A regional plant protection service treats small, steep and waterlogged plots where a tractor can't drive and knapsack crews are slow and exposed to the spray. It will buy by tender a battery-powered four-rotor aircraft that sprays field crops from a tank. Two people bring it in a pickup, ready it without tools and refill it at the field edge. The service has 44.4 V packs and chargers. District workshops do repairs, so a rotor unit must come off without soldering, and spares must fit any aircraft of the series.

It works at 0 to 40 °C in sun, dust and chemical mist, and is rinsed daily. If the radio link is lost it must return and land by itself.

The maker assembles small aircraft and field equipment. It has machining, sheet-metal, printing and routing shops, and buys castings, composites, mouldings, forgings, springs, coatings and electronics.

| Need | Target or limit |
|---|---|
| Yearly volume | 300 |
| Payload | 10 L, 10 kg |
| Supply | 44.4 V |
| Power hovering, full tank | 3.1 kW |
| Hover, full tank, a fifth of charge left | at least 9 min |
| Mass with packs, tank empty | at most 20 kg |
| Greatest thrust | at least 1.7 times take-off weight |
| Width ready to fly, blades included | at most 2.3 m |
| Packed, standing | at most 1.0 x 1.0 m, 0.75 m high |
| Time to spray a full tank | at most 6 min |
| Filler opening | at least 75 mm |
| Landing | twice take-off weight, no damage |
| Knock on anything that stands out | 20 N sideways |
| Works cost without packs | at most €4,500 |

# The design

**What the aircraft has to carry**

1. I budget 16 kg with packs and an empty tank, so take-off is 26 kg, or 6.5 kg per rotor. The greatest thrust is taken as 13.5 kg, or 132 N, per rotor. The structure is sized for that, and for a landing at twice the weight: 26 x 2 x 9.81 / 4 = 128 N on each leg.

**Rotors: power against width**

2. The propellers are 30 inch (762 mm), on a radius of 650 mm. Neighbouring discs clear each other by 157 mm and the span is 2,062 mm. Ideal hover power is 1.93 kW for 255 N on 1.82 m² of disc; at 62% overall efficiency that would be 3.1 kW, but these rotors need more, as the shafts' power below shows. With 24 inch propellers it would be 3.1 x 30/24 = 3.9 kW. With 34 inch ones and the same gap, the span would be 2.31 m, over the limit.

3. Each propeller sits directly on a bought 100 rpm/V stator and magnet ring, in our own base and bell. It needs no gearbox, but stronger motors: hover takes 2.5 N m against 2.6 rated, and 2.64 at 17.5 kg. Thrust rises with torque, so the 5.1 N m peak gives 5.1/2.5 x 6.5 = 13.3 kg. Two 6001 bearings carry the shaft. The lower one takes the thrust against a shoulder, and a wave washer preloads both.

4. The blades swing on upright pivots and straighten as they spin. One weighs about 93 g with its centre near 175 mm from the axis, so at 4,000 rpm it pulls 0.093 x 0.175 x 419² = 2.9 kN. A 9 mm steel sleeve let into hub and strap takes this, so the M5 screw only clamps. The blades are glass-filled PBT, which stays stiff when wet.

**Packing into a pickup**

5. The arms fold straight down about a level pin, 335 mm out and 32 mm below the arm's axis. With each propeller turned square to its arm, the craft stands on its skids within about 900 x 900 mm. Arms folding sideways would also fit with their blades folded back, but an upright pin would take the thrust moment in bending, and its play would let the rotor tilt. Pull-off arms would put power contacts and a liquid joint at every root.

6. On the level pin, thrust shuts the joint. The moment is 132 N x 0.315 m = 42 N m. The faces meet 44 mm or more above the pin, so they carry at most 945 N. A sprung hook carries only the arm's weight on the ground: lift the arm, press with a thumb, lower it by hand.

7. The arms are 40 x 1 mm 6061 tube. At the outer clamp the moment is 132 x 0.485 = 64 N m; on 1,165 mm³ that is 55 MPa. At the drain hole underneath, 266 mm out, it is 44 MPa, or about 130 at the hole's edge; its fatigue life must be worked out. Carbon tube would save about 0.24 kg over four arms. Under 1% of take-off mass doesn't justify its price against the cost aim.

**Body, tank and legs**

8. Two 2.5 mm aluminium plates, 50 mm apart, hold each arm in two split clamps 52 mm apart. The power board lies between them. The flight controller sits above on a phenolic deck, under a formed ASA canopy.

9. The tank hangs between the legs with the packs on it, so the payload stays near the centre as it empties. A tank above the plates would raise the liquid and put any leak over the electronics. It is HDPE, rotationally moulded: at 300 a year an injection mould and a welded seam cost more. The floor slopes to a sump, and the filler, 86 mm inside, stands ahead of the canopy, where a can reaches it. Four bolts on aluminium sleeves squeeze rubber bushes, which take up the moulding's scatter.

10. The legs are 20 x 1 mm tube, splayed 22°. On landing the lever at the socket's mouth is 442 x sin 22° = 165 mm, which gives 21 N m and 78 MPa. The skids stand 626 mm apart.

11. The satellite receivers stand on 6 mm 7075 masts, clear of the power leads. A 20 N knock gives 133 MPa where the mast leaves its foot, and 25 MPa in the 4 mm phenolic shelf. A 2 mm shelf would see 100 MPa, about its strength.

**Liquid and current through a moving joint**

12. A bought 12 V pump of 3.5 L/min open flow feeds four nozzles at 0.5 L/min each, hung on drop tubes under the rotors. The tees lie outside the electronics bay; from there one unbroken 6 mm hose runs to each nozzle.

13. Hose, two 12 AWG leads and a signal lead pass each fold as one wrapped rod. Folding draws it out by 32 x √2 = 45 mm. Loose turns in the inner tube give the slack, an acetal bell mouth guides it, and tied rubber bungs keep pull off the plugs.

14. Two 8 Ah packs work in parallel at 44.4 V. The peak is about 218 A, so each 150 A plug carries 109 A. Without fuses, a chafed lead would be fed by both packs until someone pulled the plugs. So each pack's plus lead has a 250 A fuse between its plug and the bottom plate: it bears the whole 218 A, in case the other pack drops out, and opens on a short. The remaining pack, good for 200 A, and its 150 A plugs don't bear that, so the flight controller still needs a 150 A limit for this case. Hung on their leads the fuses would shake, so both are taped under a bent shelf at the tail. The speed controllers are screwed under the pods' decks and plug in.

**Making it, 300 a year**

- Laser-cut, anodised 6061: bottom, top and battery plates. The brackets and the fuse shelf are cut and bent.
- Routed phenolic laminate: deck and mast shelves.
- Sawn and jig-drilled aluminium: arm, drop and leg tubes. Skids, brace and masts are sawn.
- Milled 6061: clamps, hinge sockets, latches, pods, hubs, straps, leg sockets. Inside corners suit a cutter.
- Turned: motor bases, bells, shafts, bearing spacers, pivot sleeves, blade bushes, mast feet and caps, filler neck, outlet.
- Injection moulded, with draft: blades, pod covers, tees, tank clamps, loom guides, filler cap.
- Formed: canopy. Rotationally moulded: tank. Moulded rubber: seals and bungs. Cut foam and rubber: arm collars, skid sleeves, gaskets and battery pads.
- Made outside to our drawings: latch springs and the power board.
- Bought: motor parts, speed controllers, avionics, packs, fuses, pump, flow meter, nozzles, fittings, fasteners.

**Assembly and service**

1. Fit grommets, lower clamps, shelves, brackets, board and leg sockets to the bottom plate.
2. Add legs and skids, slide in the equipped tank, bolt it, then fit the brace.
3. Build each arm with its motor and loom, and screw its nozzle on last.
4. Lay in the arms; close the clamps and the top plate. Holes in that plate let a key reach the clamp bolts later.
5. Plug in, add deck, avionics and masts, then test with water and check motor directions on a bench supply.
6. Fit canopy, antennas, propellers and packs.

**Check against the brief**

- Volume, 300 a year: not shown. The processes suit it, but the hours for 300 x 44 = 13,200 milled pieces must be worked out.
- Payload, 10 L: to be tested by filling.
- Supply, 44.4 V: met, 12 cells x 3.7 V. The buyer must be asked whether the service's packs fit the plugs and 190 x 76 x 62 mm each, and give 109 A.
- Hover power, 3.1 kW: missed. The shafts alone take 4 x 2.5 x 293 = 2.9 kW at the budgeted 16 kg, which leaves little for losses, and 3.2 kW at the 17.5 kg that the aircraft may weigh. Before release it needs 33 inch propellers, which span 2.25 m with the same gap, stronger motors to turn them, and 1.5 kg plus whatever these add taken out elsewhere to hold the budgeted 16 kg. The shafts would then take 2.93 x 30/33 = 2.66 kW; whether the other 0.44 kW covers all losses is to be tested.
- Hover time: to be tested, and may be missed. 16 Ah x 0.8 / 70 A = 11 min holds only at 3.1 kW. For 9 min the packs may give 85 A, or 3.8 kW; at 17.5 kg the shafts take 3.2 kW of it, which leaves 0.6 kW for all losses. So this too needs the changes above.
- Mass: 16 kg by budget against 20. The aluminium may bring it to about 17.5 kg; to be weighed. Hover would then need 2.64 N m, just over the motors' 2.6 N m rating, and about 9% more power.
- Thrust: about twice take-off weight; to be tested.
- Width: met, 2,062 mm against 2,300.
- Packed size: met, about 900 x 900 mm and 648 mm high, against 1,000 x 1,000 and 750.
- Spraying time: 10 / (4 x 0.5) = 5 min; to be tested.
- Filler: met, 86 mm against 75.
- Landing and knocks: the leg tubes hold, with 165 MPa at 17.5 kg on one skid against about 240 at yield, as do the mast, 133 against 500, and the shelf, 25 against 100. Landing on one corner, and the 23 N m, or 49 at 17.5 kg on one skid, that each leg puts into the 2.5 mm bottom plate, must be worked out, and the plate thickened if it yields; the moulded, taped and latched joints and the command aerials are to be tested.
- Temperature, sun, dust, mist and rinsing: to be tested. The motor bearings have only their own lip seals.
- Tool-free readying and rotor change without soldering: met. The arms latch by hand, and each motor unscrews and unplugs in its pod.
- Interchangeable spares: to be tested. Blades are paired by weight and balanced with their rotor, so they are supplied in pairs.
- Lost link: the controller stops the pump, returns and lands; without a position fix it lands where it is. To be tested.
- Cost: not costed, which must be done before release. Aluminium tube, the rotationally moulded tank and the formed canopy serve it.

Trade-offs and open points: a lost rotor means a lost aircraft. The brief sets four rotors, so the buyer must be asked whether more are allowed; until then this stays open, and the flight controller is set to a fence that holds it over the plot, and to 6 m/s at most. The manual keeps everyone outside the fence until the rotors stop, by four times the aircraft's greatest height above where they stand, so that a slope's drop counts too, and at least 12 m. From 10 m at 6 m/s the aircraft falls for 1.4 s and travels 9 m, and the other three rotors, with 3 x 132 N on 17.5 kg, can push it 23 m further: 32 m against 40. They could also hold it up and carry it beyond that, so the pilot stops them with the kill switch. The lighter build and stronger motors still needed would push it further, so the distance must be worked out anew with them. The packs are isolated only by pulling their plugs, and the lead from each pack to its fuse has only the pack's own protection board, whose trip on a short its maker must first confirm. The fold's end stop won't bear a falling arm, so before release each fold needs a damper, which has to be sized and then tried by letting the arm go. Blade flutter is estimated at 4,700 rpm when hot, against 4,000 in use, and needs a stand test, as does the loom's return. Without a drain valve, the tank is pumped out before the strainer is unscrewed; if the strainer is blocked, this is done through the filler with a hand pump. The changes still needed before release aren't in the model yet: it has the 30 inch propellers, the present motors and the unreduced mass, and lacks the fold dampers.

design.py (build123d, millimetres) builds the pieces and their assembly, and ends with product, the parts list, where each made piece names the folder of its shop programs. Its other words: bodies: what moves as one, the first standing still; joins: how the copies of a body hold; joints: a tree, each at 0 in the pose drawn; stops: copies that meet at the end of a range; springs: their two ends; cables: drawn only; order: each copy with the way it comes from, and how far; show: about six seconds of the product at work; carries: the load of its use; yearly: how many are made in a year; spec: the ratings, loads, sizes and flows of such a product; drives: what moves each axis; tools: tool points with their payload; balances: it walks, flies, swims or balances. Part 1 of 4:

FILE: design.py
"""Four-rotor crop sprayer, 10 L class: folding arms, direct-drive rotors, a tank between the legs and four drop nozzles.

The craft's own frame has its origin in the middle of the arm plane, x toward the tail (the pump) and y to the right.
An arm's frame has x along the arm, outward.
"""

import functools
import math

from build123d import *


# Layout
ARM_HEIGHT = 490
ROTOR_R = 650
FOLD_R = 335
HEADING = -45  # the tail points between the near and the right arm
ROTOR_ANGLES = (147, 11, 110, 19)  # right, far, left, near
CLEAR = {3: 3.4, 4: 4.5, 5: 5.5}
SINK = {3: 6.8, 4: 9}  # countersinks for ISO 10642
PITCH = {2.5: 0.45, 3: 0.5, 4: 0.7, 5: 0.8, 6: 1.0}
LEAD_IN = 0.5
WEEP = 3  # drain holes
TIE_W, TIE_T, TIE_HEAD = 3.6, 1.2, (4.6, 6.4, 6.2)  # a cable tie; its head outward, along the strap and across it

PLATE_T = 2.5
PLATE_Z = 25  # the plates' inner faces, above and below the arm plane
BOTTOM_FLAT, BOTTOM_CORNER = 152, 186
BOTTOM_EDGE = 0.4  # chamfer on both sides of its rim, where the craft is lifted
TOP_FLAT, TOP_CORNER = 139, 171
WELL = 58  # half width of the opening over the arm plugs
SPACERS = [(x, y) for x in (-122, 122) for y in (-50, 50)]
GROMMET_HOLE, HOSE_HOLE = 20, 10
LEAD_EXIT, SIDE_EXIT, HOSE_R = (105, 24), (12, 92), 76  # where battery leads, thin leads and each arm's hose pass the bottom plate
GROMMETS = [(x, side * y) for x, y in (LEAD_EXIT, SIDE_EXIT) for side in (-1, 1)]
COAX_D = 1.8  # RG178
SIDE_WAYS = (  # place and diameter, left and right
    {"antenna": (-3, -2, 3), "lamp": (3, 3, 2.5)},
    {"antenna": (-3, 2, 3), "pump": (3, -3, 4), "meter": (3, 2, 2.5), "inner aerial": (-1.5, -6, COAX_D), "outer aerial": (-4, -3, COAX_D)})
BAY_WEEPS = [(-85, 0), (85, 0), (0, -70), (0, 70)]
THIN_T = 2  # deck and battery plate
DECK = (150, 60)
DECK_POSTS = [(x, y) for x in (-68, 68) for y in (-22, 22)]
DECK_RISE = 15
DECK_Z = PLATE_Z + PLATE_T + DECK_RISE

# Root clamps
CLAMP_R = (108, 160)
CLAMP_T, CLAMP_HALF, CLAMP_SLIT = 10, 29.5, 0.4
CLAMP_BOLT, CLAMP_SEAT, CLAMP_SINK, CLAMP_THREAD = 24.5, 15, 7.5, 12  # the two M4 screws that draw the halves together
CLAMP_SCREW = 13  # the two M3 screws that hold each half on its plate
CLAMP_ACCESS = 8  # holes in the top plate, through which an arm is tightened or freed

ARM_D, ARM_WALL = 40, 1
ARM_ROOT = 98
SOCKET_D, SOCKET_BORE, SOCKET_WAY, WAY_CHAMFER = 44, 40.2, 34, 2.5
RIVET_HOLE, RIVET_ANGLES = 3.3, (160, 90, 20)  # round the tube, from level

# Fold joint, about the middle of its closed faces
HINGE_L, HINGE_SEAT = 59, 16
HINGE_RIVET = 51
COLLAR_D, COLLAR_L = 46, 7
LUG_W, TONGUE_W, SLOT_W = 24, 10, 10.2
PIN_Z, KNUCKLE_R, KNUCKLE_PAD, KNUCKLE_ROOT, HEEL = -32, 8, -23.5, 14, 11
FOLD_PIN, FOLD_BUSH, PIN_PLAY, FORK_LEAD_IN = 6, 8, 0.02, 1
PINS = {6: (9, 5, 11, 0.7), 4: (6.5, 3.2, 7, 0.6)}  # a pin's head and groove; its DIN 6799 clip, across and thick
PIN_GRIP = LUG_W + 0.2
FOLD_RANGE = 90
STOP_Z, FACE_RELIEF = 12, 0.3  # the inner socket's face is set back below this height, so the faces meet far from the pin and the hook always closes
LUG_BLEND = 6.5
LATCH_PAD = 25
LATCH_PIVOT, CATCH, LATCH_PIN = (20, 31.5), (-9, 32.5), 4
CATCH_ROOT, LATCH_END, LATCH_TOP = -19, 41, 46
LATCH_RANGE, LATCH_EYE, LATCH_EDGE = 20, LATCH_PIN + 0.05, 0.4
HOOK_PLAY, LATCH_FOOT = 0.2, 9  # behind the catch pin; the foot's distance from the pivot
HOOK_UNDERCUT, HOOK_SEAT = 0.6, LATCH_PIN + 0.1  # the round seat over the hook's lip
SPRING_X, SPRING_D, SPRING_WIRE, SPRING_SEAT, SEAT_DEPTH = 31.5, 6, 0.7, 6.2, 1.5
LATCH_TAIL = 39  # underside of the thumb end
SPRING_Z = LATCH_PAD - SEAT_DEPTH
SPRING_L = LATCH_TAIL + SEAT_DEPTH - SPRING_Z
SPRING_FREE, SPRING_COILS = 22, 9

# Motor pod, about the rotor axis in the arm plane
POD_R, POD_WALL = 47, 2.5
POD_TOP, POD_DECK, POD_BOTTOM = 3, -2, -21
SLEEVE_END, SLEEVE_SEAT, SLEEVE_FLOOR, SLEEVE_ROOT = -105, -65, -52, -49.5
SLEEVE_FLAT = (-62, 18.5)
POD_RIVETS = (-90, -79)
POD_WAY, POD_WAY_Z, POD_WAY_L = 20, -9, 24  # an XT60 plug passes its sleeve
COVER_CIRCLE, COVER_ANGLES = 40.5, (0, 120, 240)
MOTOR_CIRCLE, MOTOR_PILOT = 25, 34
WIRE_D = 4.5  # 12 AWG, for the supply and the phases of each motor
PHASE_AT, PHASE_PITCH, PHASE_SLOT = (-33, -17), 6, 7  # the three phase leads lie side by side
ESC, ESC_X, ESC_EAR = (44, 72, 18), 6, 31
ESC_POWER, ESC_PHASES, ESC_SIGNAL = -7, -16.5, (16, -12)  # heights of its sockets, and the signal's place across
COVER_T, COVER_CONE, DROP_SEAT, DROP_MOUTH = 2.4, -31, -35, -85
COVER_BLEND = 3  # inside radius where its flange, cone and socket meet
COVER_WEEPS = (-18, 18)  # on the screws' circle, lowest when the arm is folded
DROP_D, DROP_WALL, DROP_END, DROP_RIVET = 20, 1, -160, -45
DROP_BORE, NOZZLE_SCREW, NOZZLE_PILOT = DROP_D + 0.2, -152, 2.3
DROP_WEEP = -156  # drains the pod and the drop tube

# Loom of an arm. Its lines are threaded through both bungs before the plugs go on, and a tie squeezes each bung's snout onto them
LINES = {"hose": (0, -3.6, 6), "plus": (-3.6, 2.6, WIRE_D), "minus": (3.6, 2.6, WIRE_D), "signal": (5.6, -2.6, 2.5)}  # across, up and diameter
BUNG_SQUEEZE, SNOUT_D, SNOUT_SQUEEZE = 0.4, 18, 0.6
ROOT_BUNG = (2, 3, 15, 20)  # its flange before the tube's end; web, skirt and snout behind it
FOLD_BUNG = (12.5, 19, 26)  # web, bead and snout, from the joint face
GUIDE_THROAT, GUIDE_BEND, GUIDE_WALL, GUIDE_FLANGE, GUIDE_GAP = 18, 26, 2, 1.5, 0.5
GUIDE_FLAT = 18.5  # a flat on its flange takes the gate, clear of the socket's bore and the tube's end
LOOM_D, LOOM_START = 15, -66  # close-wound spiral wrap makes the lines one rod, which the fold draws 45 mm through the guide and pushes back
# Turning the fold bung before it is snapped in lays loose turns in both tubes: 70 mm of slack for the fold, and 60 mm of hose to draw out at the nozzle
LOOP_TURNS, LOOP_R = 1.75, 18.5
SERVICE_R, SERVICE_END = 11, -98  # the leads' turns in the outer tube keep all pull off the plugs; their end, from the rotor axis
LOOM_Z = ESC_POWER - LINES["plus"][1]  # where the lines enter the pod

# Motor: 36 slots, 40 poles, 100 rpm/V
BEARING = (12, 28, 8)  # 6001
BEARING_Z = (7, 30)  # the lower one is pressed in and takes the thrust; the upper one slides on a wave washer, which preloads both with 40 N
WAVE = (23, 27.6, 0.3, 1.4)  # bore, outside, sheet, height as fitted
BASE_RIM, BASE_BOSS, BASE_TUBE = (46.5, 5.5), (30, 10), 36
STATOR_D, STATOR_Z, STATOR_STACK, COIL_RISE = 83, 16, 18, 4
RING_BORE, MAGNET_BORE, RING_Z, RING_SEAM = 90, 84, (7, 38), 16
BELL_UNDER, BELL_RIM, BELL_FLAT, BELL_TOP = 40, 41.5, 27, 46
BELL_VENT, BELL_VENTS, BELL_VENT_R = 10, 8, 35
SHAFT_HEAD, SHAFT_HEAD_T, SHAFT_END, SHAFT_THREAD = 18, 3, 7.8, 12  # it ends 0.8 inside the lower bearing, so the end screw always clamps the inner rings
END_WASHER = (5.3, 16, 3)  # thick enough to span the bearing's bore under its screw
SHAFT_D = BEARING[0] - 0.01
SHAFT_PRESS, BEARING_PRESS, BEARING_SLIDE = 0.03, 0.02, 0.02

# Propeller, 30 x 9 inch
PROP_R, BLADE_PIVOT = 381, 27
HUB_R, HUB_FLANGE, HUB_BAR, HUB_W, RISER_L = 23, 51, 59.5, 20, 18
HUB_SCREWS = [(x, y) for x in (-9.5, 9.5) for y in (-15, 15)]
# Each blade turns on a steel sleeve, which is let into hub and strap and takes its pull of 2.9 kN. The M5 bolt only clamps the sleeve's ends, at 4 N m
PIVOT_D, PIVOT_BORE, PIVOT_PLAY, PIVOT_EDGE = 9, 5.2, 0.04, 0.2
PIVOT_SEATS, STRAP_T = (2.5, 1.5), 4.5  # depths in the hub and in the strap
BLADE_WASHER, DISC_GAP = 0.5, 0.8  # the stack is all metal
DISC = (9.2, 18, 0.45, 1.05)  # bore, outside, sheet and free height of the spring, which presses the root's bush with 160 N
ROOT_R, ROOT_T, ROOT_BOSS = 16, 6, 20
BUSH_D, BUSH_BORE, BUSH_PROUD, BUSH_GROOVE, BUSH_LEAD_IN = 15, PIVOT_D, 0.2, (14, 3), 0.3  # moulded into the solid root
STRAP_Z = 72.5
PIVOT_Z = HUB_BAR - PIVOT_SEATS[0]
PIVOT_L = STRAP_Z + PIVOT_SEATS[1] - PIVOT_Z
BUSH_L = STRAP_Z - HUB_BAR - DISC_GAP - 2 * BLADE_WASHER
BLADE_Z = HUB_BAR + BLADE_WASHER + BUSH_L / 2
STRAP_SCREW, STRAP_SLOT = 5, 14
BLADE_RANGE = 99
BLADE_ROWS = [  # from the pivot, leading edge, trailing edge, thickness, edge land, pitch angle, rise
    (12, 15, -15, 5.6, 5.2, 0, 0), (28, 14.5, -15.5, 5.9, 4.5, 4, 0), (48, 16, -23, 6, 2.4, 13, 0), (73, 19, -38, 5.9, 1.2, 18, 0.5),
    (100, 22, -46, 5.8, 0.8, 16, 1.5), (130, 23, -46, 5.6, 0.8, 13, 3), (165, 23, -42, 5.3, 0.8, 11, 4.5), (200, 22.5, -38, 5, 0.8, 10, 6),
    (240, 22, -33, 4.5, 0.8, 9, 8), (280, 21, -29, 3.9, 0.8, 8, 10), (315, 19.5, -26, 3.1, 0.8, 7.5, 12), (340, 15, -22, 2.3, 0.8, 7, 13.5),
    (PROP_R - BLADE_PIVOT, 5, -14, 1.5, 0.8, 7, 14)]

LEG_D, LEG_WALL, LEG_BORE = 20, 1, 20.1
LEG_X, LEG_Y, SPLAY = 68, 132, 22
LEG_TOP = -PLATE_Z - PLATE_T
FLANGE, FLANGE_T = (42, 36), 4
FLANGE_BOLTS = [(x, y) for x in (-17.5, 17.5) for y in (-12, 9)]
PEDESTAL_W, PEDESTAL, LEG_SEAT, LEG_BOSS, LEG_BOSS_D = 27, 14, 12, 42, 25  # along the leg from the plate
PINCH_W, PINCH_OUT, PINCH_AT, PINCH_BLEND = 10, 21.5, (17.5, 35), 4.2
PINCH_SLIT, SAW_D, SAW_AT = 1.5, 50, (17.5, 47.5)  # the slit follows the saw that cuts it
SLEEVE_D, SLEEVE_FROM, SKID_L = 28, 108, 564
SKID_DOWN = (ARM_HEIGHT + LEG_TOP - SLEEVE_D / 2) / math.cos(math.radians(SPLAY))  # along the leg
LEG_L = 461
BRACE_Z = -328
BRACE_DOWN = (LEG_TOP - BRACE_Z) / math.cos(math.radians(SPLAY))
BRACE_L = 474
TEE_WALL, TEE_RUN, TEE_BRANCH, TEE_BOLT, TEE_WEB, TEE_SLIT = 2.5, 24, 42, 17.5, 2.8, 0.4
TEE_BOSS, TEE_PILOT, TEE_CLEAR = (7.6, 10.5), 2.9, 3.9  # for 3.5 mm thread-forming screws

# Command aerials: they hang from the brace, over a wavelength apart and below plates, packs and liquid
AERIAL_Y, AERIAL_D, AERIAL_L, AERIAL_LEAD = (50, 190), 9, 100, 19  # the lead leaves this far under the brace's axis
AERIAL_FOOT, AERIAL_RIDGE, AERIAL_TIE = (26, 12), (13, 5), 9  # its saddle, long and wide; place and diameter of its ridge; the ties from its middle
COAX_R, COAX_OVER, COAX_TURN = 11.1, 13.7, 45  # their leads from a tube's axis, over a fitting, and round the leg from aft
COAX_TIES, BRACE_TIE = (78, 122, 248), 120  # down the front right leg; along the brace

# Tank
TANK_WALL, TANK_R, TANK_BLEND = 3, 8, 3
TANK_DECK, TANK_TAIL, TANK_SIDE, SUMP_Z = -140, 132, 148, -325
TANK_SECTION = [(118, TANK_DECK), (TANK_SIDE, -184), (TANK_SIDE, -240), (25, SUMP_Z)]
TANK_PROFILE = [(-262, TANK_DECK), (110, TANK_DECK), (TANK_TAIL, -185), (TANK_TAIL, -280), (80, SUMP_Z), (25, SUMP_Z), (-262, -197)]
TANK_PLAN = [(-270, 42), (-128, 152), (140, 152)]
LEDGE_X, LEDGE_Y, LEDGE_Z = (-90, 114), 178, (-200, -178)
SHOULDER_X, SHOULDER_SECTION = (-124, 94), [(94, -192), (104, -122), (130, -122), (144, -192)]
BUTTRESS_X, BUTTRESS_KNEE, BUTTRESS_FOOT = 42, (127, -127), (166, -183)  # centres of its rounded edges
FILLER_X, FILLER_R, FILLER_TOP = -243, 64, -112
NECK_D, NECK_TOP, NECK_BORE, NECK_PITCH = 100, -86, 86, 3
NECK_FLANGE, NECK_HOLE, NECK_RELIEF = (110, 2.5), 92, (96, 5)
NECK_CHAMFER, NECK_BEAD, NECK_CONE = 2.5, 0.5, 30  # the rim rises to a narrow land that sinks into the gasket
CAP_WALL, CAP_H, CAP_RELIEF, CAP_SEAT = 2.5, 22, 6.5, 1.5
GASKET_D, GASKET_T, GASKET_SQUEEZE = 100.6, 2, 0.3  # wider than the cap's thread, it stays in the relief behind it
BREATHER_HOLE = 6
TANK_BOLT_Y, TANK_BOLT_HOLE = 161, 12
# Each bolt tightens on a sleeve and squeezes two flanged rubber bushes, which fill the ledge's hole and take up the 0.8 mm that the moulding may lie off
TANK_SLEEVE, TANK_WASHER = 8, (5.3, 20, 1.2)
TANK_BUSH, TANK_FLANGE, TANK_CUSHION = (7.8, 12.6, 14.5), (18, 5), 4  # bore, shank and length; the flange when free; its thickness as fitted
SHELF_Z, WASHER_Z = LEDGE_Z[0] - TANK_CUSHION, LEDGE_Z[1] + TANK_CUSHION
TAB_W, TAB_T, TAB_END, TAB_COLLAR, TAB_BOLT = 20, 4, 9, (-18, 36), 18
TAB_BORE = LEG_D + 0.2
TAB_DOWN = (LEG_TOP - SHELF_Z) / math.cos(math.radians(SPLAY))
TAB_Y = LEG_Y + TAB_DOWN * math.sin(math.radians(SPLAY))
OUTLET_X, OUTLET_HOLE, OUTLET_FLANGE = 52, 20, (30, 9)
G14 = (13.16, 1.337)  # G1/4 port
INSERT_HOLE, INSERT_DEPTH = 6.6, 10.5  # blind sockets, which the wall closes round in the mould
INSERT_D, INSERT_L, INSERT_HEAD = INSERT_HOLE + 0.04, 9, 1.5  # heat-set there, since the rotational mould holds no inserts

# Batteries and their tray
PACK, PACK_X = (190, 76, 62), 5
TRAY, TRAY_SCREWS = (200, 184), [(x, y) for x in (-88, 88) for y in (-85, 85)]
TRAY_HOLE, TRAY_WASHER = (7, 6), (4.3, 12, 1.6)  # slots toward the middle: an insert may lie 1.5 mm off along them and 1 mm across
TRAY_Z = TANK_DECK + INSERT_HEAD
PAD, PAD_R = (170, 24, 2), 4
PACK_Z = TRAY_Z + THIN_T + PAD[2]
WEB_W, WEB_T, WEB_X, BELT_X = 25, 1.2, 10, 62
BUCKLE_DOWN = 44

# Pump, about its shaft at the joint of motor and head
PUMP_AT, PUMP_D, PUMP_MOTOR, PUMP_HEAD = (167, 0, -277), 52, 85, 53
PUMP_FEET = [(y, z) for y in (-31, 31) for z in (18, 70)]
PUMP_HOLE, PUMP_WASHER = 5.5, (4.3, 9, 0.8)  # the holes in its feet, under ISO 7089 washers: each insert may lie 0.75 mm off
PUMP_PORT, PUMP_SEAMS = (47, -37), (-10, -18)
END_CAP, END_BOLT_R, GLAND = 12, 17, (14, 5)  # the motor's end cap, its two through bolts, and the nut of its lead's gland
HEAD_SCREWS, HEAD_BOSS = (29, 4, 45), 42  # circle, count and first angle; length of their bosses
METER_AT, METER_TILT, METER_SCREWS = (101, TANK_SIDE + INSERT_HEAD, -224), 45, (-16, 16)
METER_SLOT = (5.5, CLEAR[4])  # along its flange: the two inserts' distance may be 1.5 mm off

# Canopy
CANOPY_FLAT, CANOPY_CORNER, CANOPY_DRAFT, CANOPY_WALL, CANOPY_R = 149, 182, 3, 1.6, 6
CANOPY_TOP, CANOPY_RIM, CANOPY_SHEET = 84, 1.4 - PLATE_Z, 3
RIM_GASKET_T = 2  # foam under the rim
PANEL_STEP, SIDE_PANEL, END_PANEL = 3, (-64, 4), 74
ROOF = [  # heading of a facet, and two points on it (out, up)
    (0, (146, 38), (130, 57)), (0, (130, 57), (52, CANOPY_TOP)), (180, (146, 38), (132, 66)), (180, (132, 66), (98, CANOPY_TOP)),
    (90, (148, 37), (108, 66)), (90, (108, 66), (52, CANOPY_TOP)), (45, (179, 39), (163, 57)), (45, (163, 59), (70, CANOPY_TOP)),
    (135, (179, 38), (170, 54)), (135, (170, 54), (108, CANOPY_TOP))]
SCOOP_AT, SCOOP = (106, 34), (34, 46, 4)
NOTCH_R, NOTCH_Z = 27, -3
SEAL_T, SEAL_LAP = 2, 7
FOAM_R, FOAM_T, FOAM_BORE = PLATE_Z - NOTCH_Z, 15, ARM_D - 2  # a collar that grips the tube, and closes the notch between the outer clamp and the seal
CANOPY_SCREW_Z, CANOPY_SCREW_X, CANOPY_WASHER = 3, 33, (3, 6, 1)
BRACKET_T, BRACKET_W, BRACKET_FOOT, BRACKET_UP, BRACKET_HOLES = 1.5, 20, 20, 36, (13, 6)
CLINCH_HOLE = 4.2  # for an M3 clinch nut
FUSE_SHELF, FUSE_SHELF_Y, FUSE_DROP = (126, 146, 176), (-12, 108), 13  # its root, step and end; its sides; its underside below the plate
FUSE_BOLT = (131.4, 76)  # the tail bracket's two bolts hold its other end

MAST_Y, MAST_D, MAST_L = 203, 6, 150
MAST_BORE = MAST_D + 0.1
SHELF_ROOT, SHELF_END = (115, 45), (236, 28)  # y, half width
SHELF_T = 4
FOOT_R, FOOT_LOBE, FOOT_T, FOOT_D, FOOT_H, FOOT_SEAT = 14, 9, 3, 16, 35, 13
FOOT_ANGLES = (30, 150, 270)
MAST_CAP, MAST_CAP_TOP = (12, 14, 32, 2), 4  # stem across and long, plate across and thick; its top over the mast's end
MAST_SCREW_Z = -5  # the screw in the cap's stem, from the mast's end
ANTENNA_D, ANTENNA_H = 70, 18
MAST_LEAD, MAST_TIES = 4.5, (62, 100)  # the antenna's lead from the mast's axis; heights of its ties

# Distribution board
BOARD, BOARD_R, BOARD_T, BOARD_RISE = (104, 96), 4, 2, 6
BOARD_Z = -PLATE_Z + BOARD_RISE
BOARD_HOLES = [(x, y) for x in (-46, 46) for y in (-42, 42)]
ARM_SOCKETS = [(12, 32), (-22, 32), (-22, -32), (12, -32)]  # in the order of the arms
AUX_SOCKETS = [(-36, -9), (-36, 9)]
BATTERY_PADS = [(36, y) for y in (-27, -9, 9, 27)]  # plus and minus of the left pack, then of the right one; the packs work in parallel
XT60, XT30 = (15.5, 8.1, 7.2, 4.5), (10.2, 5.2, 5, 2.7)  # length, width, pin pitch, hole
PAD_HOLE = 5.5

UP, DOWN = (Align.CENTER, Align.CENTER, Align.MIN), (Align.CENTER, Align.CENTER, Align.MAX)


def sin(angle):
    return math.sin(math.radians(angle))


def cos(angle):
    return math.cos(math.radians(angle))


def tan(angle):
    return math.tan(math.radians(angle))


def polar(r, angle):
    return (r * cos(angle), r * sin(angle))


def facing(origin, way, x=None):
    """The place at origin whose z axis points that way."""
    return Plane(origin, x_dir=x, z_dir=way).location


def both_sides(half):
    """A closed outline from its half at positive first coordinate."""
    return [*half, *[(-a, b) for a, b in reversed(half)]]


def octagon(flat, corner):
    """Corners of a square of half width flat, cut off at the distance corner along its diagonals."""
    cut = corner * math.sqrt(2) - flat
    return [(flat, -cut), (flat, cut), (cut, flat), (-cut, flat), (-flat, cut), (-flat, -cut), (-cut, -flat), (cut, -flat)]


def outline(points):
    """A polygon that faces up, whichever way its points run."""
    turn = sum(a[0] * b[1] - a[1] * b[0] for a, b in zip(points, [*points[1:], points[0]]))
    return Face(Wire.make_polygon(points if turn > 0 else points[::-1]))


def turned(points):
    """The section (radius, z) of a round piece."""
    return Plane.XZ * outline(points)


def drilled(d, depth):
    """The room that a twist drill leaves below z = 0."""
    return revolve(turned([(0, 1), (d / 2, 1), (d / 2, -depth), (0, -depth - d / 2 / tan(59))]), Axis.Z, mode=Mode.PRIVATE)


def rivet_places(xs, r):
    """Places on the top and both sides of a tube along x, with z outward."""
    return [facing((x, *polar(r, angle)), (0, *polar(1, angle))) for x in xs for angle in RIVET_ANGLES]


# Frames
CRAFT = Pos(0, 0, ARM_HEIGHT) * Rot(0, 0, HEADING)
ARMS = [Pos(0, 0, ARM_HEIGHT) * Rot(0, 0, 90 * k) for k in range(4)]
FOLDS = [arm * Pos(FOLD_R, 0, 0) for arm in ARMS]
PODS = [arm * Pos(ROTOR_R, 0, 0) for arm in ARMS]
ROTORS = [Pos(pod.position) * Rot(0, 0, angle) for pod, angle in zip(PODS, ROTOR_ANGLES)]
PIVOTS = [rotor * Rot(0, 0, turn) * Pos(BLADE_PIVOT, 0, 0) for rotor in ROTORS for turn in (0, 180)]
LEG_SIDES = [(-1, -1), (1, -1), (-1, 1), (1, 1)]  # front left, rear left, front right, rear right
HIPS = [Pos(a * LEG_X, b * LEG_Y, LEG_TOP) * Rot(0, 0, 90 - 90 * b) for a, b in LEG_SIDES]  # y outboard
LEGS = [hip * Rot(SPLAY, 0, 0) for hip in HIPS]  # the leg runs down -z
SIDES = [Rot(0, 0, 180), Rot(0, 0, 0)]  # left, right; y outboard
CLAMPS = [Rot(0, 0, 45 + 90 * k) * Pos(r, 0) for k in range(4) for r in CLAMP_R]
CLAMP_BOLTS = [clamp * Pos(0, side * CLAMP_BOLT) for clamp in CLAMPS for side in (-1, 1)]
CLAMP_SCREWS = [clamp * Pos(0, side * CLAMP_SCREW) for clamp in CLAMPS for side in (-1, 1)]
FOAM_X = CLAMP_R[1] + CLAMP_T / 2
HOSE_EXITS = [polar(HOSE_R, 45 + 90 * k) for k in range(4)]
ARM_PLUGS = [Pos(x, y) * Rot(0, 0, 0 if y > 0 else 180) for x, y in ARM_SOCKETS]  # the chamfered end, at -x, is minus
FOOT_SCREW, MAST_SCREW = facing((0, 0, FOOT_SEAT + 6), (0, 1, 0)), facing((0, 0, MAST_SCREW_Z), (-1, 0, 0))
SKIRT_IN = CANOPY_WALL / cos(CANOPY_DRAFT)
BRACKETS = [  # where the inside of the canopy's skirt meets the bottom plate; x outward
    Pos(CANOPY_FLAT - PANEL_STEP - SKIRT_IN, 0, -PLATE_Z), Pos(PANEL_STEP + SKIRT_IN - CANOPY_FLAT, 0, -PLATE_Z) * Rot(0, 0, 180),
    Pos(CANOPY_SCREW_X, SKIRT_IN - CANOPY_FLAT, -PLATE_Z) * Rot(0, 0, -90), Pos(CANOPY_SCREW_X, CANOPY_FLAT - SKIRT_IN, -PLATE_Z) * Rot(0, 0, 90)]
BRACKET_SCREW = Rot(0, -CANOPY_DRAFT, 0) * Pos(0, 0, (CANOPY_SCREW_Z + PLATE_Z) / cos(CANOPY_DRAFT)) * Rot(0, 90, 0)
BRACKET_BOLTS = [b * Pos(-BRACKET_HOLES[0], side * BRACKET_HOLES[1]) for b in BRACKETS for side in (-1, 1)]
SHELF_BOLTS = [(a * (CANOPY_SCREW_X + b * BRACKET_HOLES[1]), CANOPY_FLAT - SKIRT_IN - BRACKET_HOLES[0]) for a in (-1, 1) for b in (-1, 1)]
BUTTRESS_SLOPE = math.degrees(math.atan2(BUTTRESS_KNEE[1] - BUTTRESS_FOOT[1], BUTTRESS_FOOT[0] - BUTTRESS_KNEE[0]))
BUCKLES = [Pos(WEB_X, 0, 0) * side * Pos(0, *BUTTRESS_KNEE) * Rot(-BUTTRESS_SLOPE, 0, 0) * Pos(0, BUCKLE_DOWN, TANK_R) for side in SIDES]
METER = Pos(METER_AT) * Rot(-90, 0, 0)  # z out of the tank's wall, y down
TANK_INSERTS = [*[Pos(x, y, TANK_DECK) for x, y in TRAY_SCREWS], *[facing((TANK_TAIL, y, PUMP_AT[2] + z), (1, 0, 0)) for y, z in PUMP_FEET],
             *[METER * Pos(x, 0, -INSERT_HEAD) for x in METER_SCREWS], *BUCKLES]


# ---------------------------------------------------------------- centre body

def flat_places(places):
    return [(p.position.X, p.position.Y) for p in places]


def bottom_plate_holes():
    """Diameter and places of each kind of hole."""
    feet = flat_places([hip * Pos(x, y) for hip in HIPS for x, y in FLANGE_BOLTS])
    shelves = [(x, side * y) for x, y in SHELF_BOLTS if x < 0 for side in (-1, 1)]
    return {CLEAR[3]: [*flat_places(CLAMP_SCREWS), *SPACERS, *BOARD_HOLES, *feet, *flat_places(BRACKET_BOLTS), *shelves, FUSE_BOLT],
            GROMMET_HOLE: GROMMETS, HOSE_HOLE: HOSE_EXITS, WEEP: BAY_WEEPS}


def top_plate_holes():
    return {CLEAR[3]: [*flat_places(CLAMP_SCREWS + CLAMPS[::2]), *SPACERS, *DECK_POSTS], CLAMP_ACCESS: flat_places(CLAMP_BOLTS)}


def pierce(holes):
    """Circles for holes that are given as {diameter: places}."""
    return [Pos(x, y) * Circle(d / 2, mode=Mode.PRIVATE) for d, places in holes.items() for x, y in places]


def bottom_plate_blank():
    with BuildPart(mode=Mode.PRIVATE) as plate:
        with BuildSketch() as shape:
            add(outline(octagon(BOTTOM_FLAT, BOTTOM_CORNER)))
            fillet(shape.vertices(), 8)
            add(pierce(bottom_plate_holes()), mode=Mode.SUBTRACT)
        extrude(amount=PLATE_T)
    return plate.part


def make_bottom_plate():
    with BuildPart() as plate:
        add(bottom_plate_blank())
        chamfer([edge for side in plate.faces().filter_by(Plane.XY) for edge in side.outer_wire().edges()], BOTTOM_EDGE)
    return plate.part


def make_top_plate():
    with BuildPart() as plate:
        with BuildSketch() as shape:
            add(outline(octagon(TOP_FLAT, TOP_CORNER)))
            add(outline(octagon(WELL, WELL + 8)), mode=Mode.SUBTRACT)
            fillet(shape.vertices(), 8)
            add(pierce(top_plate_holes()), mode=Mode.SUBTRACT)
        extrude(amount=PLATE_T)
    return plate.part


def make_deck():
    with BuildPart() as deck:
        with BuildSketch():
            RectangleRounded(*DECK, 6)
            with GridLocations(104, 0, 2, 1):
                SlotOverall(30, 12, rotation=90, mode=Mode.SUBTRACT)  # signal leads come up here
            add(pierce({CLEAR[3]: DECK_POSTS}), mode=Mode.SUBTRACT)
        extrude(amount=THIN_T)
    return deck.part


def shelf_holes():
    return {CLEAR[3]: [*SHELF_BOLTS, *[(x, MAST_Y + y) for x, y in (polar(FOOT_R, a) for a in FOOT_ANGLES)]]}


def make_mast_shelf():
    (root, wide), (end, narrow) = SHELF_ROOT, SHELF_END
    with BuildPart() as shelf:
        with BuildSketch() as shape:
            add(outline(both_sides([(wide, root), (wide, BOTTOM_FLAT), (narrow, BOTTOM_FLAT + 24), (narrow, end)])))
            fillet(shape.vertices(), 5)
            add(pierce(shelf_holes()), mode=Mode.SUBTRACT)
        extrude(amount=-SHELF_T)
    return shelf.part


def root_clamp():
    """Half a clamp, lying flat: y from the slit to the plate, z along the arm."""
    with BuildPart(mode=Mode.PRIVATE) as clamp:
        with BuildSketch(Plane.XY.offset(-CLAMP_T / 2)):
            with Locations((0, CLAMP_SLIT)):
                Rectangle(2 * CLAMP_HALF, PLATE_Z - CLAMP_SLIT, align=(Align.CENTER, Align.MIN))
            Circle(ARM_D / 2, mode=Mode.SUBTRACT)
        extrude(amount=CLAMP_T)
        with BuildSketch(Plane.XZ):
            with GridLocations(2 * CLAMP_SCREW, 0, 2, 1):
                Circle(3 / 2)
        extrude(amount=-PLATE_Z, mode=Mode.SUBTRACT)
    return clamp.part


def make_lower_clamp():
    with BuildPart() as clamp:
        add(root_clamp())
        with Locations(*[facing((side * CLAMP_BOLT, PLATE_Z, 0), (0, 1, 0)) for side in (-1, 1)]):
            Hole(4 / 2, PLATE_Z)
            add(drilled(CLEAR[4], PLATE_Z - CLAMP_THREAD), mode=Mode.SUBTRACT)
    return clamp.part


def make_upper_clamp():
    with BuildPart() as clamp:
        add(root_clamp())
        with Locations(*[facing((side * CLAMP_BOLT, PLATE_Z, 0), (0, 1, 0)) for side in (-1, 1)]):
            CounterBoreHole(CLEAR[4] / 2, CLAMP_SINK / 2, PLATE_Z - CLAMP_SEAT, PLATE_Z)
        with Locations(facing((0, PLATE_Z, 0), (0, 1, 0))):
            Hole(3 / 2, PLATE_Z)  # on the inner clamp, a screw here clocks the tube and keeps its bung in
    return clamp.part


def make_canopy_bracket():
    lean, t = tan(CANOPY_DRAFT), BRACKET_T
    top = Vector(-BRACKET_UP * sin(CANOPY_DRAFT), BRACKET_UP * cos(CANOPY_DRAFT))
    back = top - Vector(cos(CANOPY_DRAFT), sin(CANOPY_DRAFT)) * t
    knee = (-t / cos(CANOPY_DRAFT) - t * lean, t)
    with BuildPart() as bracket:
        with BuildSketch(Plane.XZ) as side:
            add(outline([(-BRACKET_FOOT, 0), (0, 0), (top.X, top.Y), (back.X, back.Y), knee, (-BRACKET_FOOT, t)]))
            fillet(side.vertices().sort_by_distance((0, 0, 0))[0], 2 * t)
            fillet(side.vertices().sort_by_distance((*knee, 0))[0], t)
        extrude(amount=BRACKET_W / 2, both=True)
        with Locations(*[(-BRACKET_HOLES[0], side * BRACKET_HOLES[1]) for side in (-1, 1)]):
            Cylinder(CLEAR[3] / 2, 4 * t, mode=Mode.SUBTRACT)
        with Locations(BRACKET_SCREW):
            Cylinder(CLINCH_HOLE / 2, 4 * t, mode=Mode.SUBTRACT)
    return bracket.part


def make_fuse_shelf():
    """Hangs under the bottom plate's tail, and carries the pack fuses on its underside."""
    (root, step, end), (left, right), t, low = FUSE_SHELF, FUSE_SHELF_Y, BRACKET_T, -FUSE_DROP
    with BuildPart() as shelf:
        with BuildSketch(Plane.XZ.offset(-left)) as side:
            add(outline([(root, 0), (step, 0), (step, low + t), (end, low + t), (end, low), (step - t, low), (step - t, -t), (root, -t)]))
            for corner, r in (((step, 0), 2 * t), ((step - t, -t), t), ((step - t, low), 2 * t), ((step, low + t), t)):
                fillet(side.vertices().sort_by_distance((*corner, 0))[0], r)
        extrude(amount=left - right)
        fillet(shelf.edges().filter_by(Axis.Z).group_by(Axis.X)[-1], 5)
        with Locations(*flat_places(BRACKET_BOLTS[:2]), FUSE_BOLT):
            Cylinder(CLEAR[3] / 2, 4 * t, mode=Mode.SUBTRACT)
    return shelf.part


@functools.cache
def canopy_body(grow):
    """The canopy as a solid, grown or shrunk from its outside."""
    flat, step, cut = CANOPY_FLAT, PANEL_STEP, CANOPY_CORNER * math.sqrt(2) - CANOPY_FLAT
    (fore, aft), end, ramp, below = SIDE_PANEL, END_PANEL, 2 * PANEL_STEP, 20
    right = [(flat - step, end - ramp), (flat, end), (flat, cut), (cut, flat), (aft + ramp, flat), (aft, flat + step), (fore, flat + step),
             (fore - ramp, flat), (-cut, flat), (-flat, cut), (-flat, end), (step - flat, end - ramp)]
    plan = outline([*right, *[(x, -y) for x, y in reversed(right)]])
    with BuildPart() as body:
        for z in (-PLATE_Z - below, CANOPY_TOP - CANOPY_R):
            with BuildSketch(Plane.XY.offset(z)):
                add(plan)
                offset(amount=-CANOPY_R / cos(CANOPY_DRAFT) - (z + PLATE_Z) * tan(CANOPY_DRAFT), kind=Kind.INTERSECTION)
        loft(ruled=True)
        for heading, (r0, z0), (r1, z1) in ROOF:
            for way in {heading % 360, -heading % 360}:
                normal = Vector(*polar(z1 - z0, way), r0 - r1).normalized()
                split(bisect_by=Plane(Vector(*polar(r0, way), z0) - normal * CANOPY_R, z_dir=normal), keep=Keep.BOTTOM)
        offset(amount=CANOPY_R + grow, kind=Kind.ARC)
        (r0, z0), (r1, z1) = ROOF[1][1:]
        slope, (length, width, depth) = (z1 - z0) / (r0 - r1), SCOOP
        with BuildSketch(Plane((*SCOOP_AT, z0 + (r0 - SCOOP_AT[0]) * slope), x_dir=(1, 0, -slope), z_dir=(slope, 0, 1)).offset(grow - depth)):
            RectangleRounded(length - 2 * depth - grow, width - 2 * depth - grow, 6 - grow / 2)
        extrude(amount=3 * depth, taper=-40, mode=Mode.SUBTRACT)
        split(bisect_by=Plane.XY.offset(CANOPY_RIM), keep=Keep.TOP)
    return body.part


def arch(r):
    """The room of radius r over an arm that runs along x, open below."""
    with BuildPart(mode=Mode.PRIVATE) as room:
        with BuildSketch(Plane.YZ.offset(CANOPY_CORNER - 30)):
            with Locations((0, NOTCH_Z - PLATE_Z)):
                SlotCenterToCenter(2 * PLATE_Z, 2 * r, rotation=90)
        extrude(amount=40)
    return room.part


def make_canopy():
    outside, inside, notch = canopy_body(0), canopy_body(-CANOPY_WALL), arch(NOTCH_R)
    with BuildPart() as canopy:
        add(outside)
        add(inside, mode=Mode.SUBTRACT)
        with PolarLocations(0, 4, 45):
            add(notch, mode=Mode.SUBTRACT)
        with Locations(*[b * BRACKET_SCREW for b in BRACKETS]):
            Cylinder(CLEAR[3] / 2, 10, mode=Mode.SUBTRACT)
    return canopy.part


def corner_of_canopy(grow):
    """The skirt round an arm that runs along x, as a solid grown from its outside."""
    with BuildPart(mode=Mode.PRIVATE) as corner:
        for z in (-PLATE_Z - 20, PLATE_Z + 20):
            with BuildSketch(Plane.XY.offset(z)):
                inset = CANOPY_R / cos(CANOPY_DRAFT) + (z + PLATE_Z) * tan(CANOPY_DRAFT)
                add(outline(octagon(CANOPY_CORNER - inset, CANOPY_FLAT - inset)))
                offset(amount=(CANOPY_R + grow) / cos(CANOPY_DRAFT))
        loft(ruled=True)
    return corner.part


def make_arm_seal():
    """Edge trim round an arm's notch: a flange on the canopy, and a lip through it."""
    skin, face, back = corner_of_canopy(SEAL_T), corner_of_canopy(0), corner_of_canopy(-CANOPY_WALL - 1)
    lap, notch, mouth = arch(NOTCH_R + SEAL_LAP), arch(NOTCH_R), arch(NOTCH_R - SEAL_T)
    with BuildPart() as seal:
        add(lap & skin)
        add(face - notch, mode=Mode.SUBTRACT)
        add([back, mouth], mode=Mode.SUBTRACT)
        split(bisect_by=Plane.XY.offset(CANOPY_RIM), keep=Keep.TOP)
    return seal.part


def make_arm_foam():
    with BuildPart() as foam:
        with BuildSketch():
            with BuildLine():
                Polyline((-FOAM_R, NOTCH_Z), (-FOAM_R, -PLATE_Z), (FOAM_R, -PLATE_Z), (FOAM_R, NOTCH_Z))
                CenterArc((0, NOTCH_Z), FOAM_R, 0, 180)
            make_face()
            Circle(FOAM_BORE / 2, mode=Mode.SUBTRACT)
        extrude(amount=FOAM_T)
    return foam.part


def rim_gasket_edges():
    """Corners and their radius, outside and inside: it lies between the plate's edge and the brackets."""
    flat = CANOPY_FLAT - SKIRT_IN
    low, high = octagon(flat, FOAM_X + FOAM_T)[1:3]
    quarter = [(flat - PANEL_STEP, END_PANEL - PANEL_STEP), (flat, END_PANEL + PANEL_STEP), low, high]
    return (octagon(BOTTOM_FLAT, BOTTOM_CORNER), 8), (both_sides([*[(x, -y) for x, y in reversed(quarter)], *quarter]), 3)


def make_rim_gasket():
    with BuildPart() as gasket:
        with BuildSketch():
            for (corners, r), mode in zip(rim_gasket_edges(), (Mode.ADD, Mode.SUBTRACT)):
                with BuildSketch(mode=mode) as edge:
                    add(outline(corners))
                    fillet(edge.vertices(), r)
        extrude(amount=RIM_GASKET_T)
    return gasket.part


def board_holes():
    pins = lambda kind, places: [(x + side * kind[2] / 2, y) for x, y in places for side in (-1, 1)]
    return {3.2: BOARD_HOLES, PAD_HOLE: BATTERY_PADS, XT60[3]: pins(XT60, ARM_SOCKETS), XT30[3]: pins(XT30, AUX_SOCKETS)}


def make_distribution_board():
    with BuildPart() as board:
        with BuildSketch():
            RectangleRounded(*BOARD, BOARD_R)
            add(pierce(board_holes()), mode=Mode.SUBTRACT)
        extrude(amount=BOARD_T)
    return board.part


def make_mast_foot():
    r = FOOT_D / 2
    with BuildPart() as foot:
        with BuildSketch() as shape:
            Circle(r + 1.5)
            for angle in FOOT_ANGLES:
                with Locations(polar(FOOT_R / 2, angle)):
                    SlotCenterToCenter(FOOT_R, FOOT_LOBE, rotation=angle)
            fillet(shape.vertices().filter_by(lambda v: Vector(v).length < r + 2), 3.5)
        extrude(amount=FOOT_T)
        revolve(turned([(0, FOOT_T), (r, FOOT_T), (r, FOOT_H - 11), (r - 3, FOOT_H), (0, FOOT_H)]), Axis.Z)
        with Locations((0, 0, FOOT_H)):
            add(drilled(MAST_BORE, FOOT_H - FOOT_SEAT), mode=Mode.SUBTRACT)
        with Locations(*[polar(FOOT_R, a) for a in FOOT_ANGLES]):
            Cylinder(CLEAR[3] / 2, 3 * FOOT_T, mode=Mode.SUBTRACT)
        with Locations(FOOT_SCREW):
            Cylinder(3 / 2, FOOT_D, align=UP, mode=Mode.SUBTRACT)  # M3 set screw
    return foot.part


def make_mast():
    with BuildPart() as mast:
        with BuildSketch():
            Circle(MAST_D / 2)
        extrude(amount=MAST_L)
    return mast.part


def make_mast_cap():
    """Its origin is the end of the mast."""
    (stem, long, plate, thick), top = MAST_CAP, MAST_CAP_TOP
    low = top - long
    with BuildPart() as cap:
        revolve(turned([(0, low), (stem / 2 - 1, low), (stem / 2, low + 1), (stem / 2, top - thick), (plate / 2, top - thick), (plate / 2, top), (0, top)]), Axis.Z)
        with Locations(facing((0, 0, low), (0, 0, -1))):
            add(drilled(MAST_BORE, -low), mode=Mode.SUBTRACT)
        with Locations(MAST_SCREW):
            Cylinder(3 / 2, stem, align=UP, mode=Mode.SUBTRACT)  # M3 screw, which keeps the compass's heading
    return cap.part


# ---------------------------------------------------------------- arms

def tube(d, wall, start, end, holes=(), hole=RIVET_HOLE):
    """A tube along x, with holes through the wall under these places."""
    with BuildPart(mode=Mode.PRIVATE) as piece:
        with BuildSketch(Plane.YZ.offset(start)):
            Circle(d / 2)
            Circle(d / 2 - wall, mode=Mode.SUBTRACT)
        extrude(amount=end - start)
        if holes:
            with Locations(*holes):
                Cylinder(hole / 2, 4 * wall + 2, mode=Mode.SUBTRACT)
    return piece.part


INNER_TUBE = (ARM_ROOT, FOLD_R - HINGE_SEAT - GUIDE_FLANGE)
INNER_HOLES = [facing((CLAMP_R[0], 0, ARM_D / 2), (0, 0, 1)), *rivet_places([FOLD_R - HINGE_RIVET], ARM_D / 2)]
INNER_WEEP = facing((FOLD_R - HINGE_L - 10, 0, -ARM_D / 2), (0, 0, -1))  # lets out what gets in at the open fold
OUTER_TUBE = (FOLD_R + HINGE_SEAT, ROTOR_R + SLEEVE_SEAT)
OUTER_HOLES = rivet_places([FOLD_R + HINGE_RIVET, *[ROTOR_R + x for x in POD_RIVETS]], ARM_D / 2)
DROP_TUBE = (-DROP_SEAT, -DROP_END)
DROP_HOLES, NOZZLE_HOLES = ([facing((-z, side * DROP_D / 2, 0), (0, side, 0)) for side in (-1, 1)] for z in (DROP_RIVET, NOZZLE_SCREW))
DROP_DRAIN = facing((-DROP_WEEP, 0, -DROP_D / 2), (0, 0, -1))  # inboard


def make_inner_tube():
    with BuildPart() as inner:
        add(tube(ARM_D, ARM_WALL, *INNER_TUBE, INNER_HOLES))
        with Locations(INNER_WEEP):
            Cylinder(WEEP / 2, 4 * ARM_WALL, mode=Mode.SUBTRACT)
    return inner.part


def make_outer_tube():
    return tube(ARM_D, ARM_WALL, *OUTER_TUBE, OUTER_HOLES)


def make_drop_tube():
    with BuildPart() as drop:
        add(tube(DROP_D, DROP_WALL, *DROP_TUBE, DROP_HOLES))
        with Locations(*NOZZLE_HOLES):
            Cylinder(NOZZLE_PILOT / 2, 4 * DROP_WALL, mode=Mode.SUBTRACT)
        with Locations(DROP_DRAIN):
            Cylinder(WEEP / 2, 4 * DROP_WALL, mode=Mode.SUBTRACT)
    return drop.part


def hinge_barrel(way, top_pad):
    """What both sockets share: the barrel that takes the tube toward way, its collar, and the pads under the lugs."""
    with BuildPart(mode=Mode.PRIVATE) as barrel:
        for d, long, pads in ((SOCKET_D, top_pad, [(LUG_W, LATCH_PAD)]), (SOCKET_D, KNUCKLE_ROOT, [(LUG_W, KNUCKLE_PAD)]), (COLLAR_D, COLLAR_L, [(LUG_W, LATCH_PAD), (LUG_W, KNUCKLE_PAD)])):
            with BuildSketch(Plane.YZ) as end:
                Circle(d / 2)
                for wide, high in pads:
                    with Locations((0, math.copysign(d / 2, high))):
                        Rectangle(wide, d / 2)
                fillet(end.vertices().filter_by(lambda v: abs(Vector(v).length - d / 2) < 0.01 and abs(abs(v.X) - LUG_W / 2) < 0.01), LUG_BLEND)
                with Locations((0, (LATCH_PAD + KNUCKLE_PAD) / 2)):
                    Rectangle(2 * d, LATCH_PAD - KNUCKLE_PAD, mode=Mode.INTERSECT)
            extrude(amount=way * long)
        with Locations(facing((0, 0, 0), (way, 0, 0))):
            Cylinder(SOCKET_D / 2, HINGE_L, align=UP)
        r, way_r = SOCKET_BORE / 2, SOCKET_WAY / 2
        bore = [(0, 0), (0, way_r + WAY_CHAMFER), (WAY_CHAMFER, way_r), (HINGE_SEAT, way_r), (HINGE_SEAT, r), (HINGE_L - LEAD_IN, r), (HINGE_L, r + LEAD_IN), (HINGE_L, 0)]
        revolve(outline([(way * x, y) for x, y in bore]), Axis.X, mode=Mode.SUBTRACT)
        with Locations(*rivet_places([way * HINGE_RIVET], SOCKET_D / 2)):
            Cylinder(RIVET_HOLE / 2, 8, mode=Mode.SUBTRACT)
    return barrel.part


def knuckle(way, heel=False):
    """Side view of a lug round the fold pin, rooted toward way."""
    with BuildSketch(mode=Mode.PRIVATE) as lug:
        with Locations((0, PIN_Z)):
            Circle(KNUCKLE_R)
        root = Vector(way * KNUCKLE_ROOT, KNUCKLE_PAD - PIN_Z)
        touch = Vector(*polar(KNUCKLE_R, math.degrees(math.atan2(root.Y, root.X) - way * math.acos(KNUCKLE_R / root.length))))
        add(outline([(0, PIN_Z), (0, KNUCKLE_PAD), (root.X, KNUCKLE_PAD), (touch.X, PIN_Z + touch.Y)]))
        if heel:  # its flat meets the inner socket's pad when the arm hangs straight down
            flat = PIN_Z - KNUCKLE_PAD
            add(Pos(0, PIN_Z) * outline([(0, 0), (-KNUCKLE_R, 0), (flat, 4 - HEEL), (flat, -HEEL), (flat + 3, -HEEL), polar(KNUCKLE_R, -70)]))
    return Plane.XZ * lug.sketch


def cheek(points, r):
    """Side view of the cheeks on top of a socket, with rounded crowns."""
    with BuildSketch(mode=Mode.PRIVATE) as lug:
        add(outline(points))
        fillet(lug.vertices().group_by(Axis.Y)[-1], r)
    return Plane.XZ * lug.sketch


def pin_hole(d, width):
    """The room of a reamed hole along z through a lug of that width, with a lead-in on the side that its pin comes from."""
    r, top = d / 2, width / 2
    return revolve(turned([(0, -LUG_W), (r, -LUG_W), (r, top - LEAD_IN), (r + LEAD_IN, top), (0, top)]), Axis.Z, mode=Mode.PRIVATE)

def make_inner_socket():
    barrel, fork = hinge_barrel(-1, -CATCH_ROOT), knuckle(-1)
    crown = cheek([(CATCH_ROOT, LATCH_PAD), (0, LATCH_PAD), (-3, CATCH[1] + 5), (CATCH_ROOT + 4, CATCH[1] + 5)], 4)
    with BuildPart() as socket:
        for side in (fork, crown):
            extrude(side, amount=LUG_W / 2, both=True)
        Box(4 * HINGE_L, SLOT_W, 4 * SOCKET_D, mode=Mode.SUBTRACT)
        with BuildSketch(Plane.XY.offset(PIN_Z)):  # leads the tongue in
            add(outline([(KNUCKLE_R - x, side * (SLOT_W / 2 + FORK_LEAD_IN - x)) for x, side in ((FORK_LEAD_IN, -1), (-1, -1), (-1, 1), (FORK_LEAD_IN, 1))]))
        extrude(amount=KNUCKLE_R, both=True, mode=Mode.SUBTRACT)
        add(barrel)
        with Locations((0, 0, STOP_Z)):
            Box(2 * FACE_RELIEF, 2 * COLLAR_D, STOP_Z - PIN_Z - KNUCKLE_R, align=DOWN, mode=Mode.SUBTRACT)
        for (x, z), d in (((0, PIN_Z), FOLD_PIN), (CATCH, LATCH_PIN)):
            add(facing((x, 0, z), (0, 1, 0)) * pin_hole(d, LUG_W), mode=Mode.SUBTRACT)
    return socket.part


def make_outer_socket():
    barrel, tongue = hinge_barrel(1, LATCH_END), knuckle(1, heel=True)
    x, z = LATCH_PIVOT
    with BuildSketch(Plane.XZ) as crown:
        add(outline([(0, LATCH_PAD - 1), (0, LATCH_PAD), (x - 7, LATCH_PAD), (x - 5, z + 6), (x + 12, z + 6), (LATCH_END - 4, LATCH_PAD), (LATCH_END, LATCH_PAD), (LATCH_END, LATCH_PAD - 1)]))
        fillet(crown.vertices().filter_by(lambda v: abs(v.Y - LATCH_PAD) < 0.01 and 1 < v.X < LATCH_END - 1), 5.5)
        fillet(crown.vertices().group_by(Axis.Y)[-1], 4.5)
    with BuildPart() as socket:
        extrude(crown.sketch, amount=LUG_W / 2, both=True)
        Box(4 * HINGE_L, SLOT_W, 4 * SOCKET_D, mode=Mode.SUBTRACT)
        extrude(tongue, amount=TONGUE_W / 2, both=True)
        add(barrel)
        for (x, z), d, width in (((0, PIN_Z), FOLD_BUSH, TONGUE_W), (LATCH_PIVOT, LATCH_PIN, LUG_W)):
            add(facing((x, 0, z), (0, 1, 0)) * pin_hole(d, width), mode=Mode.SUBTRACT)
        with Locations((SPRING_X, 0, LATCH_PAD)):
            add(drilled(SPRING_SEAT, SEAT_DEPTH), mode=Mode.SUBTRACT)
    return socket.part


def make_latch():
    """A hook whose ramp rides over the catch pin as the arm is raised. While the arm is down, its foot keeps the ramp level with the pin.

    The arm's weight draws the pin into a seat over the hook's lip. The thumb end then takes 180 N, and 10 N once a hand has lifted the arm.
    """
    (px, pz), (cx, cz), r = LATCH_PIVOT, CATCH, LATCH_PIN / 2
    hook, roof, tip, foot = cx - r - HOOK_PLAY, cz + r, cz - 5, px - LATCH_FOOT
    toe, seat = LATCH_END - 1, Vector(hook - HOOK_UNDERCUT + HOOK_SEAT / 2, roof - HOOK_SEAT / 2)
    lip = (hook, seat.Y - math.sqrt(HOOK_UNDERCUT * (HOOK_SEAT - HOOK_UNDERCUT)))
    toe_z = pz + (LATCH_PAD - pz + (toe - px) * sin(LATCH_RANGE)) / cos(LATCH_RANGE)  # meets the pad when the latch is open
    points = [(seat.X, roof), (cx + 5, roof), (cx + 8, roof + 2.5), (foot + 1, roof + 2.5), (foot, LATCH_PAD), (foot + 3, LATCH_PAD), (px + 5, pz - 5.2), (px + 6, LATCH_TAIL),
              (toe - 2.5, LATCH_TAIL), (toe - 2, toe_z + 0.5), (toe, toe_z), (toe, LATCH_TOP), (hook - 8, LATCH_TOP), (hook - 9, roof + 1.5), (hook - 1.2, tip), (hook, tip)]
    with BuildPart() as latch:
        with BuildSketch(Plane.XZ) as side:
            with BuildLine():
                Polyline(*points, lip)
                RadiusArc(lip, points[0], HOOK_SEAT / 2)
            make_face()
            for k, radius in ((2, 3), (3, 3), (6, 5), (7, 1.6), (8, 1.6), (11, 4), (12, 4)):
                fillet(side.vertices().sort_by_distance((*points[k], 0))[0], radius)
        extrude(amount=TONGUE_W / 2, both=True)
        chamfer(latch.faces().filter_by(Axis.Y).edges(), LATCH_EDGE)  # leads it in between the cheeks
        add(facing((px, 0, pz), (0, 1, 0)) * pin_hole(LATCH_EYE, TONGUE_W), mode=Mode.SUBTRACT)
        with Locations(facing((SPRING_X, 0, LATCH_TAIL), (0, 0, -1))):
            add(drilled(SPRING_SEAT, SEAT_DEPTH), mode=Mode.SUBTRACT)
    return latch.part


def make_latch_spring():
    with BuildPart() as spring:
        with BuildSketch():
            Circle(SPRING_D / 2)
            Circle(SPRING_D / 2 - SPRING_WIRE, mode=Mode.SUBTRACT)
        extrude(amount=SPRING_L)
    return spring.part


def bung(skirt, web, snout):
    """A rubber plug along z with a hole for each line. skirt: the section of its rim; its snout reaches from the web to that length."""
    r = SNOUT_D / 2
    with BuildPart(mode=Mode.PRIVATE) as plug:
        with BuildSketch(Plane.XZ) as section:
            add(outline([(0, skirt[0][1]), *skirt, (skirt[-1][0] - 0.2, web), (r, web), (r, snout), (0, snout)]))
            fillet(section.vertices().filter_by(lambda v: abs(v.Y - web) < 0.01 and 1 < v.X < skirt[-1][0]), 1)
        revolve(axis=Axis.Z)
        for across, up, d in LINES.values():
            with Locations((across, up)):
                Cylinder(d / 2, 2 * snout, mode=Mode.SUBTRACT)
    return plug.part


def make_root_bung():
    """Shuts the inner tube off from the electronics bay, and is the loom's inboard anchor."""
    (flange, web, skirt, snout), r = ROOT_BUNG, ARM_D / 2 - ARM_WALL + BUNG_SQUEEZE
    with BuildPart() as plug:
        add(bung([(r + 1.5, -flange), (r + 1.5, 0), (r, 0), (r, skirt - 2), (r - 1, skirt), (r - 3.8, skirt)], web, snout))
        with Locations(facing((0, r, CLAMP_R[0] - ARM_ROOT), (0, 1, 0))):
            Cylinder(2, 2.2, align=DOWN, mode=Mode.SUBTRACT)  # takes the locating screw's tip
    return plug.part


def make_fold_bung():
    """Shuts the outer arm's mouth, and is the loom's outboard anchor. Its cone lies in the way's chamfer, and its bead snaps behind the way."""
    (web, bead, snout), r, face = FOLD_BUNG, SOCKET_WAY / 2 + BUNG_SQUEEZE, GUIDE_GAP
    cup, cone = r - 2.4, SOCKET_WAY / 2 + WAY_CHAMFER
    with BuildPart() as plug:
        add(bung([(cup - 0.2, web), (cup, face), (cone - face, face), (r, cone - r), (r, HINGE_SEAT), (r + 1, HINGE_SEAT), (r + 1, HINGE_SEAT + 0.8), (r - 0.8, bead), (cup, bead)],
                 HINGE_SEAT, snout))
    return plug.part


def make_loom_guide():
    """A bell mouth that keeps the loom on the axis, off the metal and out of the closing faces. Its flange lies between the tube and its seat."""
    back, front, r, skirt = -HINGE_SEAT - GUIDE_FLANGE, -GUIDE_GAP, GUIDE_THROAT / 2, SOCKET_WAY / 2 - 0.1
    with BuildSketch(Plane.XZ) as hollow:
        add(outline([(r, back), (skirt - GUIDE_WALL + 0.2, back), (skirt - GUIDE_WALL - 0.1, front), (r, front)]))
        with Locations((r + GUIDE_BEND, back)):
            Circle(GUIDE_BEND - GUIDE_WALL, mode=Mode.INTERSECT)
        fillet(hollow.vertices().sort_by(Axis.Y)[-1], 0.6)
    with BuildPart() as guide:
        with BuildSketch(Plane.XZ) as section:
            add(outline([(r - 1, back), (ARM_D / 2, back), (ARM_D / 2, -HINGE_SEAT), (skirt, -HINGE_SEAT), (skirt - 0.3, front), (r - 1, front)]))
            with Locations((r + GUIDE_BEND, back)):
                Circle(GUIDE_BEND, mode=Mode.INTERSECT)
            fillet(section.vertices().group_by(Axis.Y)[-1], 0.6)
            fillet(section.vertices().sort_by(Axis.X)[0], 1)
        revolve(axis=Axis.Z)
        revolve(hollow.sketch, Axis.Z, mode=Mode.SUBTRACT)
        split(bisect_by=Plane.YZ.offset(GUIDE_FLAT), keep=Keep.BOTTOM)
    return guide.part


# ---------------------------------------------------------------- pods and motors

MOTOR_SCREWS = [polar(MOTOR_CIRCLE, 45 + 90 * k) for k in range(4)]
COVER_SCREWS = [polar(COVER_CIRCLE, angle) for angle in COVER_ANGLES]
ESC_SCREWS = [(ESC_X, -ESC_EAR), (ESC_X, ESC_EAR)]
COVER_THREAD = 9
PHASES = [(PHASE_AT[0], PHASE_AT[1] + k * PHASE_PITCH) for k in (-1, 0, 1)]


def phase_slot(grow=0):
    return Pos(PHASE_AT) * SlotCenterToCenter(2 * PHASE_PITCH, PHASE_SLOT + 2 * grow, rotation=90, mode=Mode.PRIVATE)
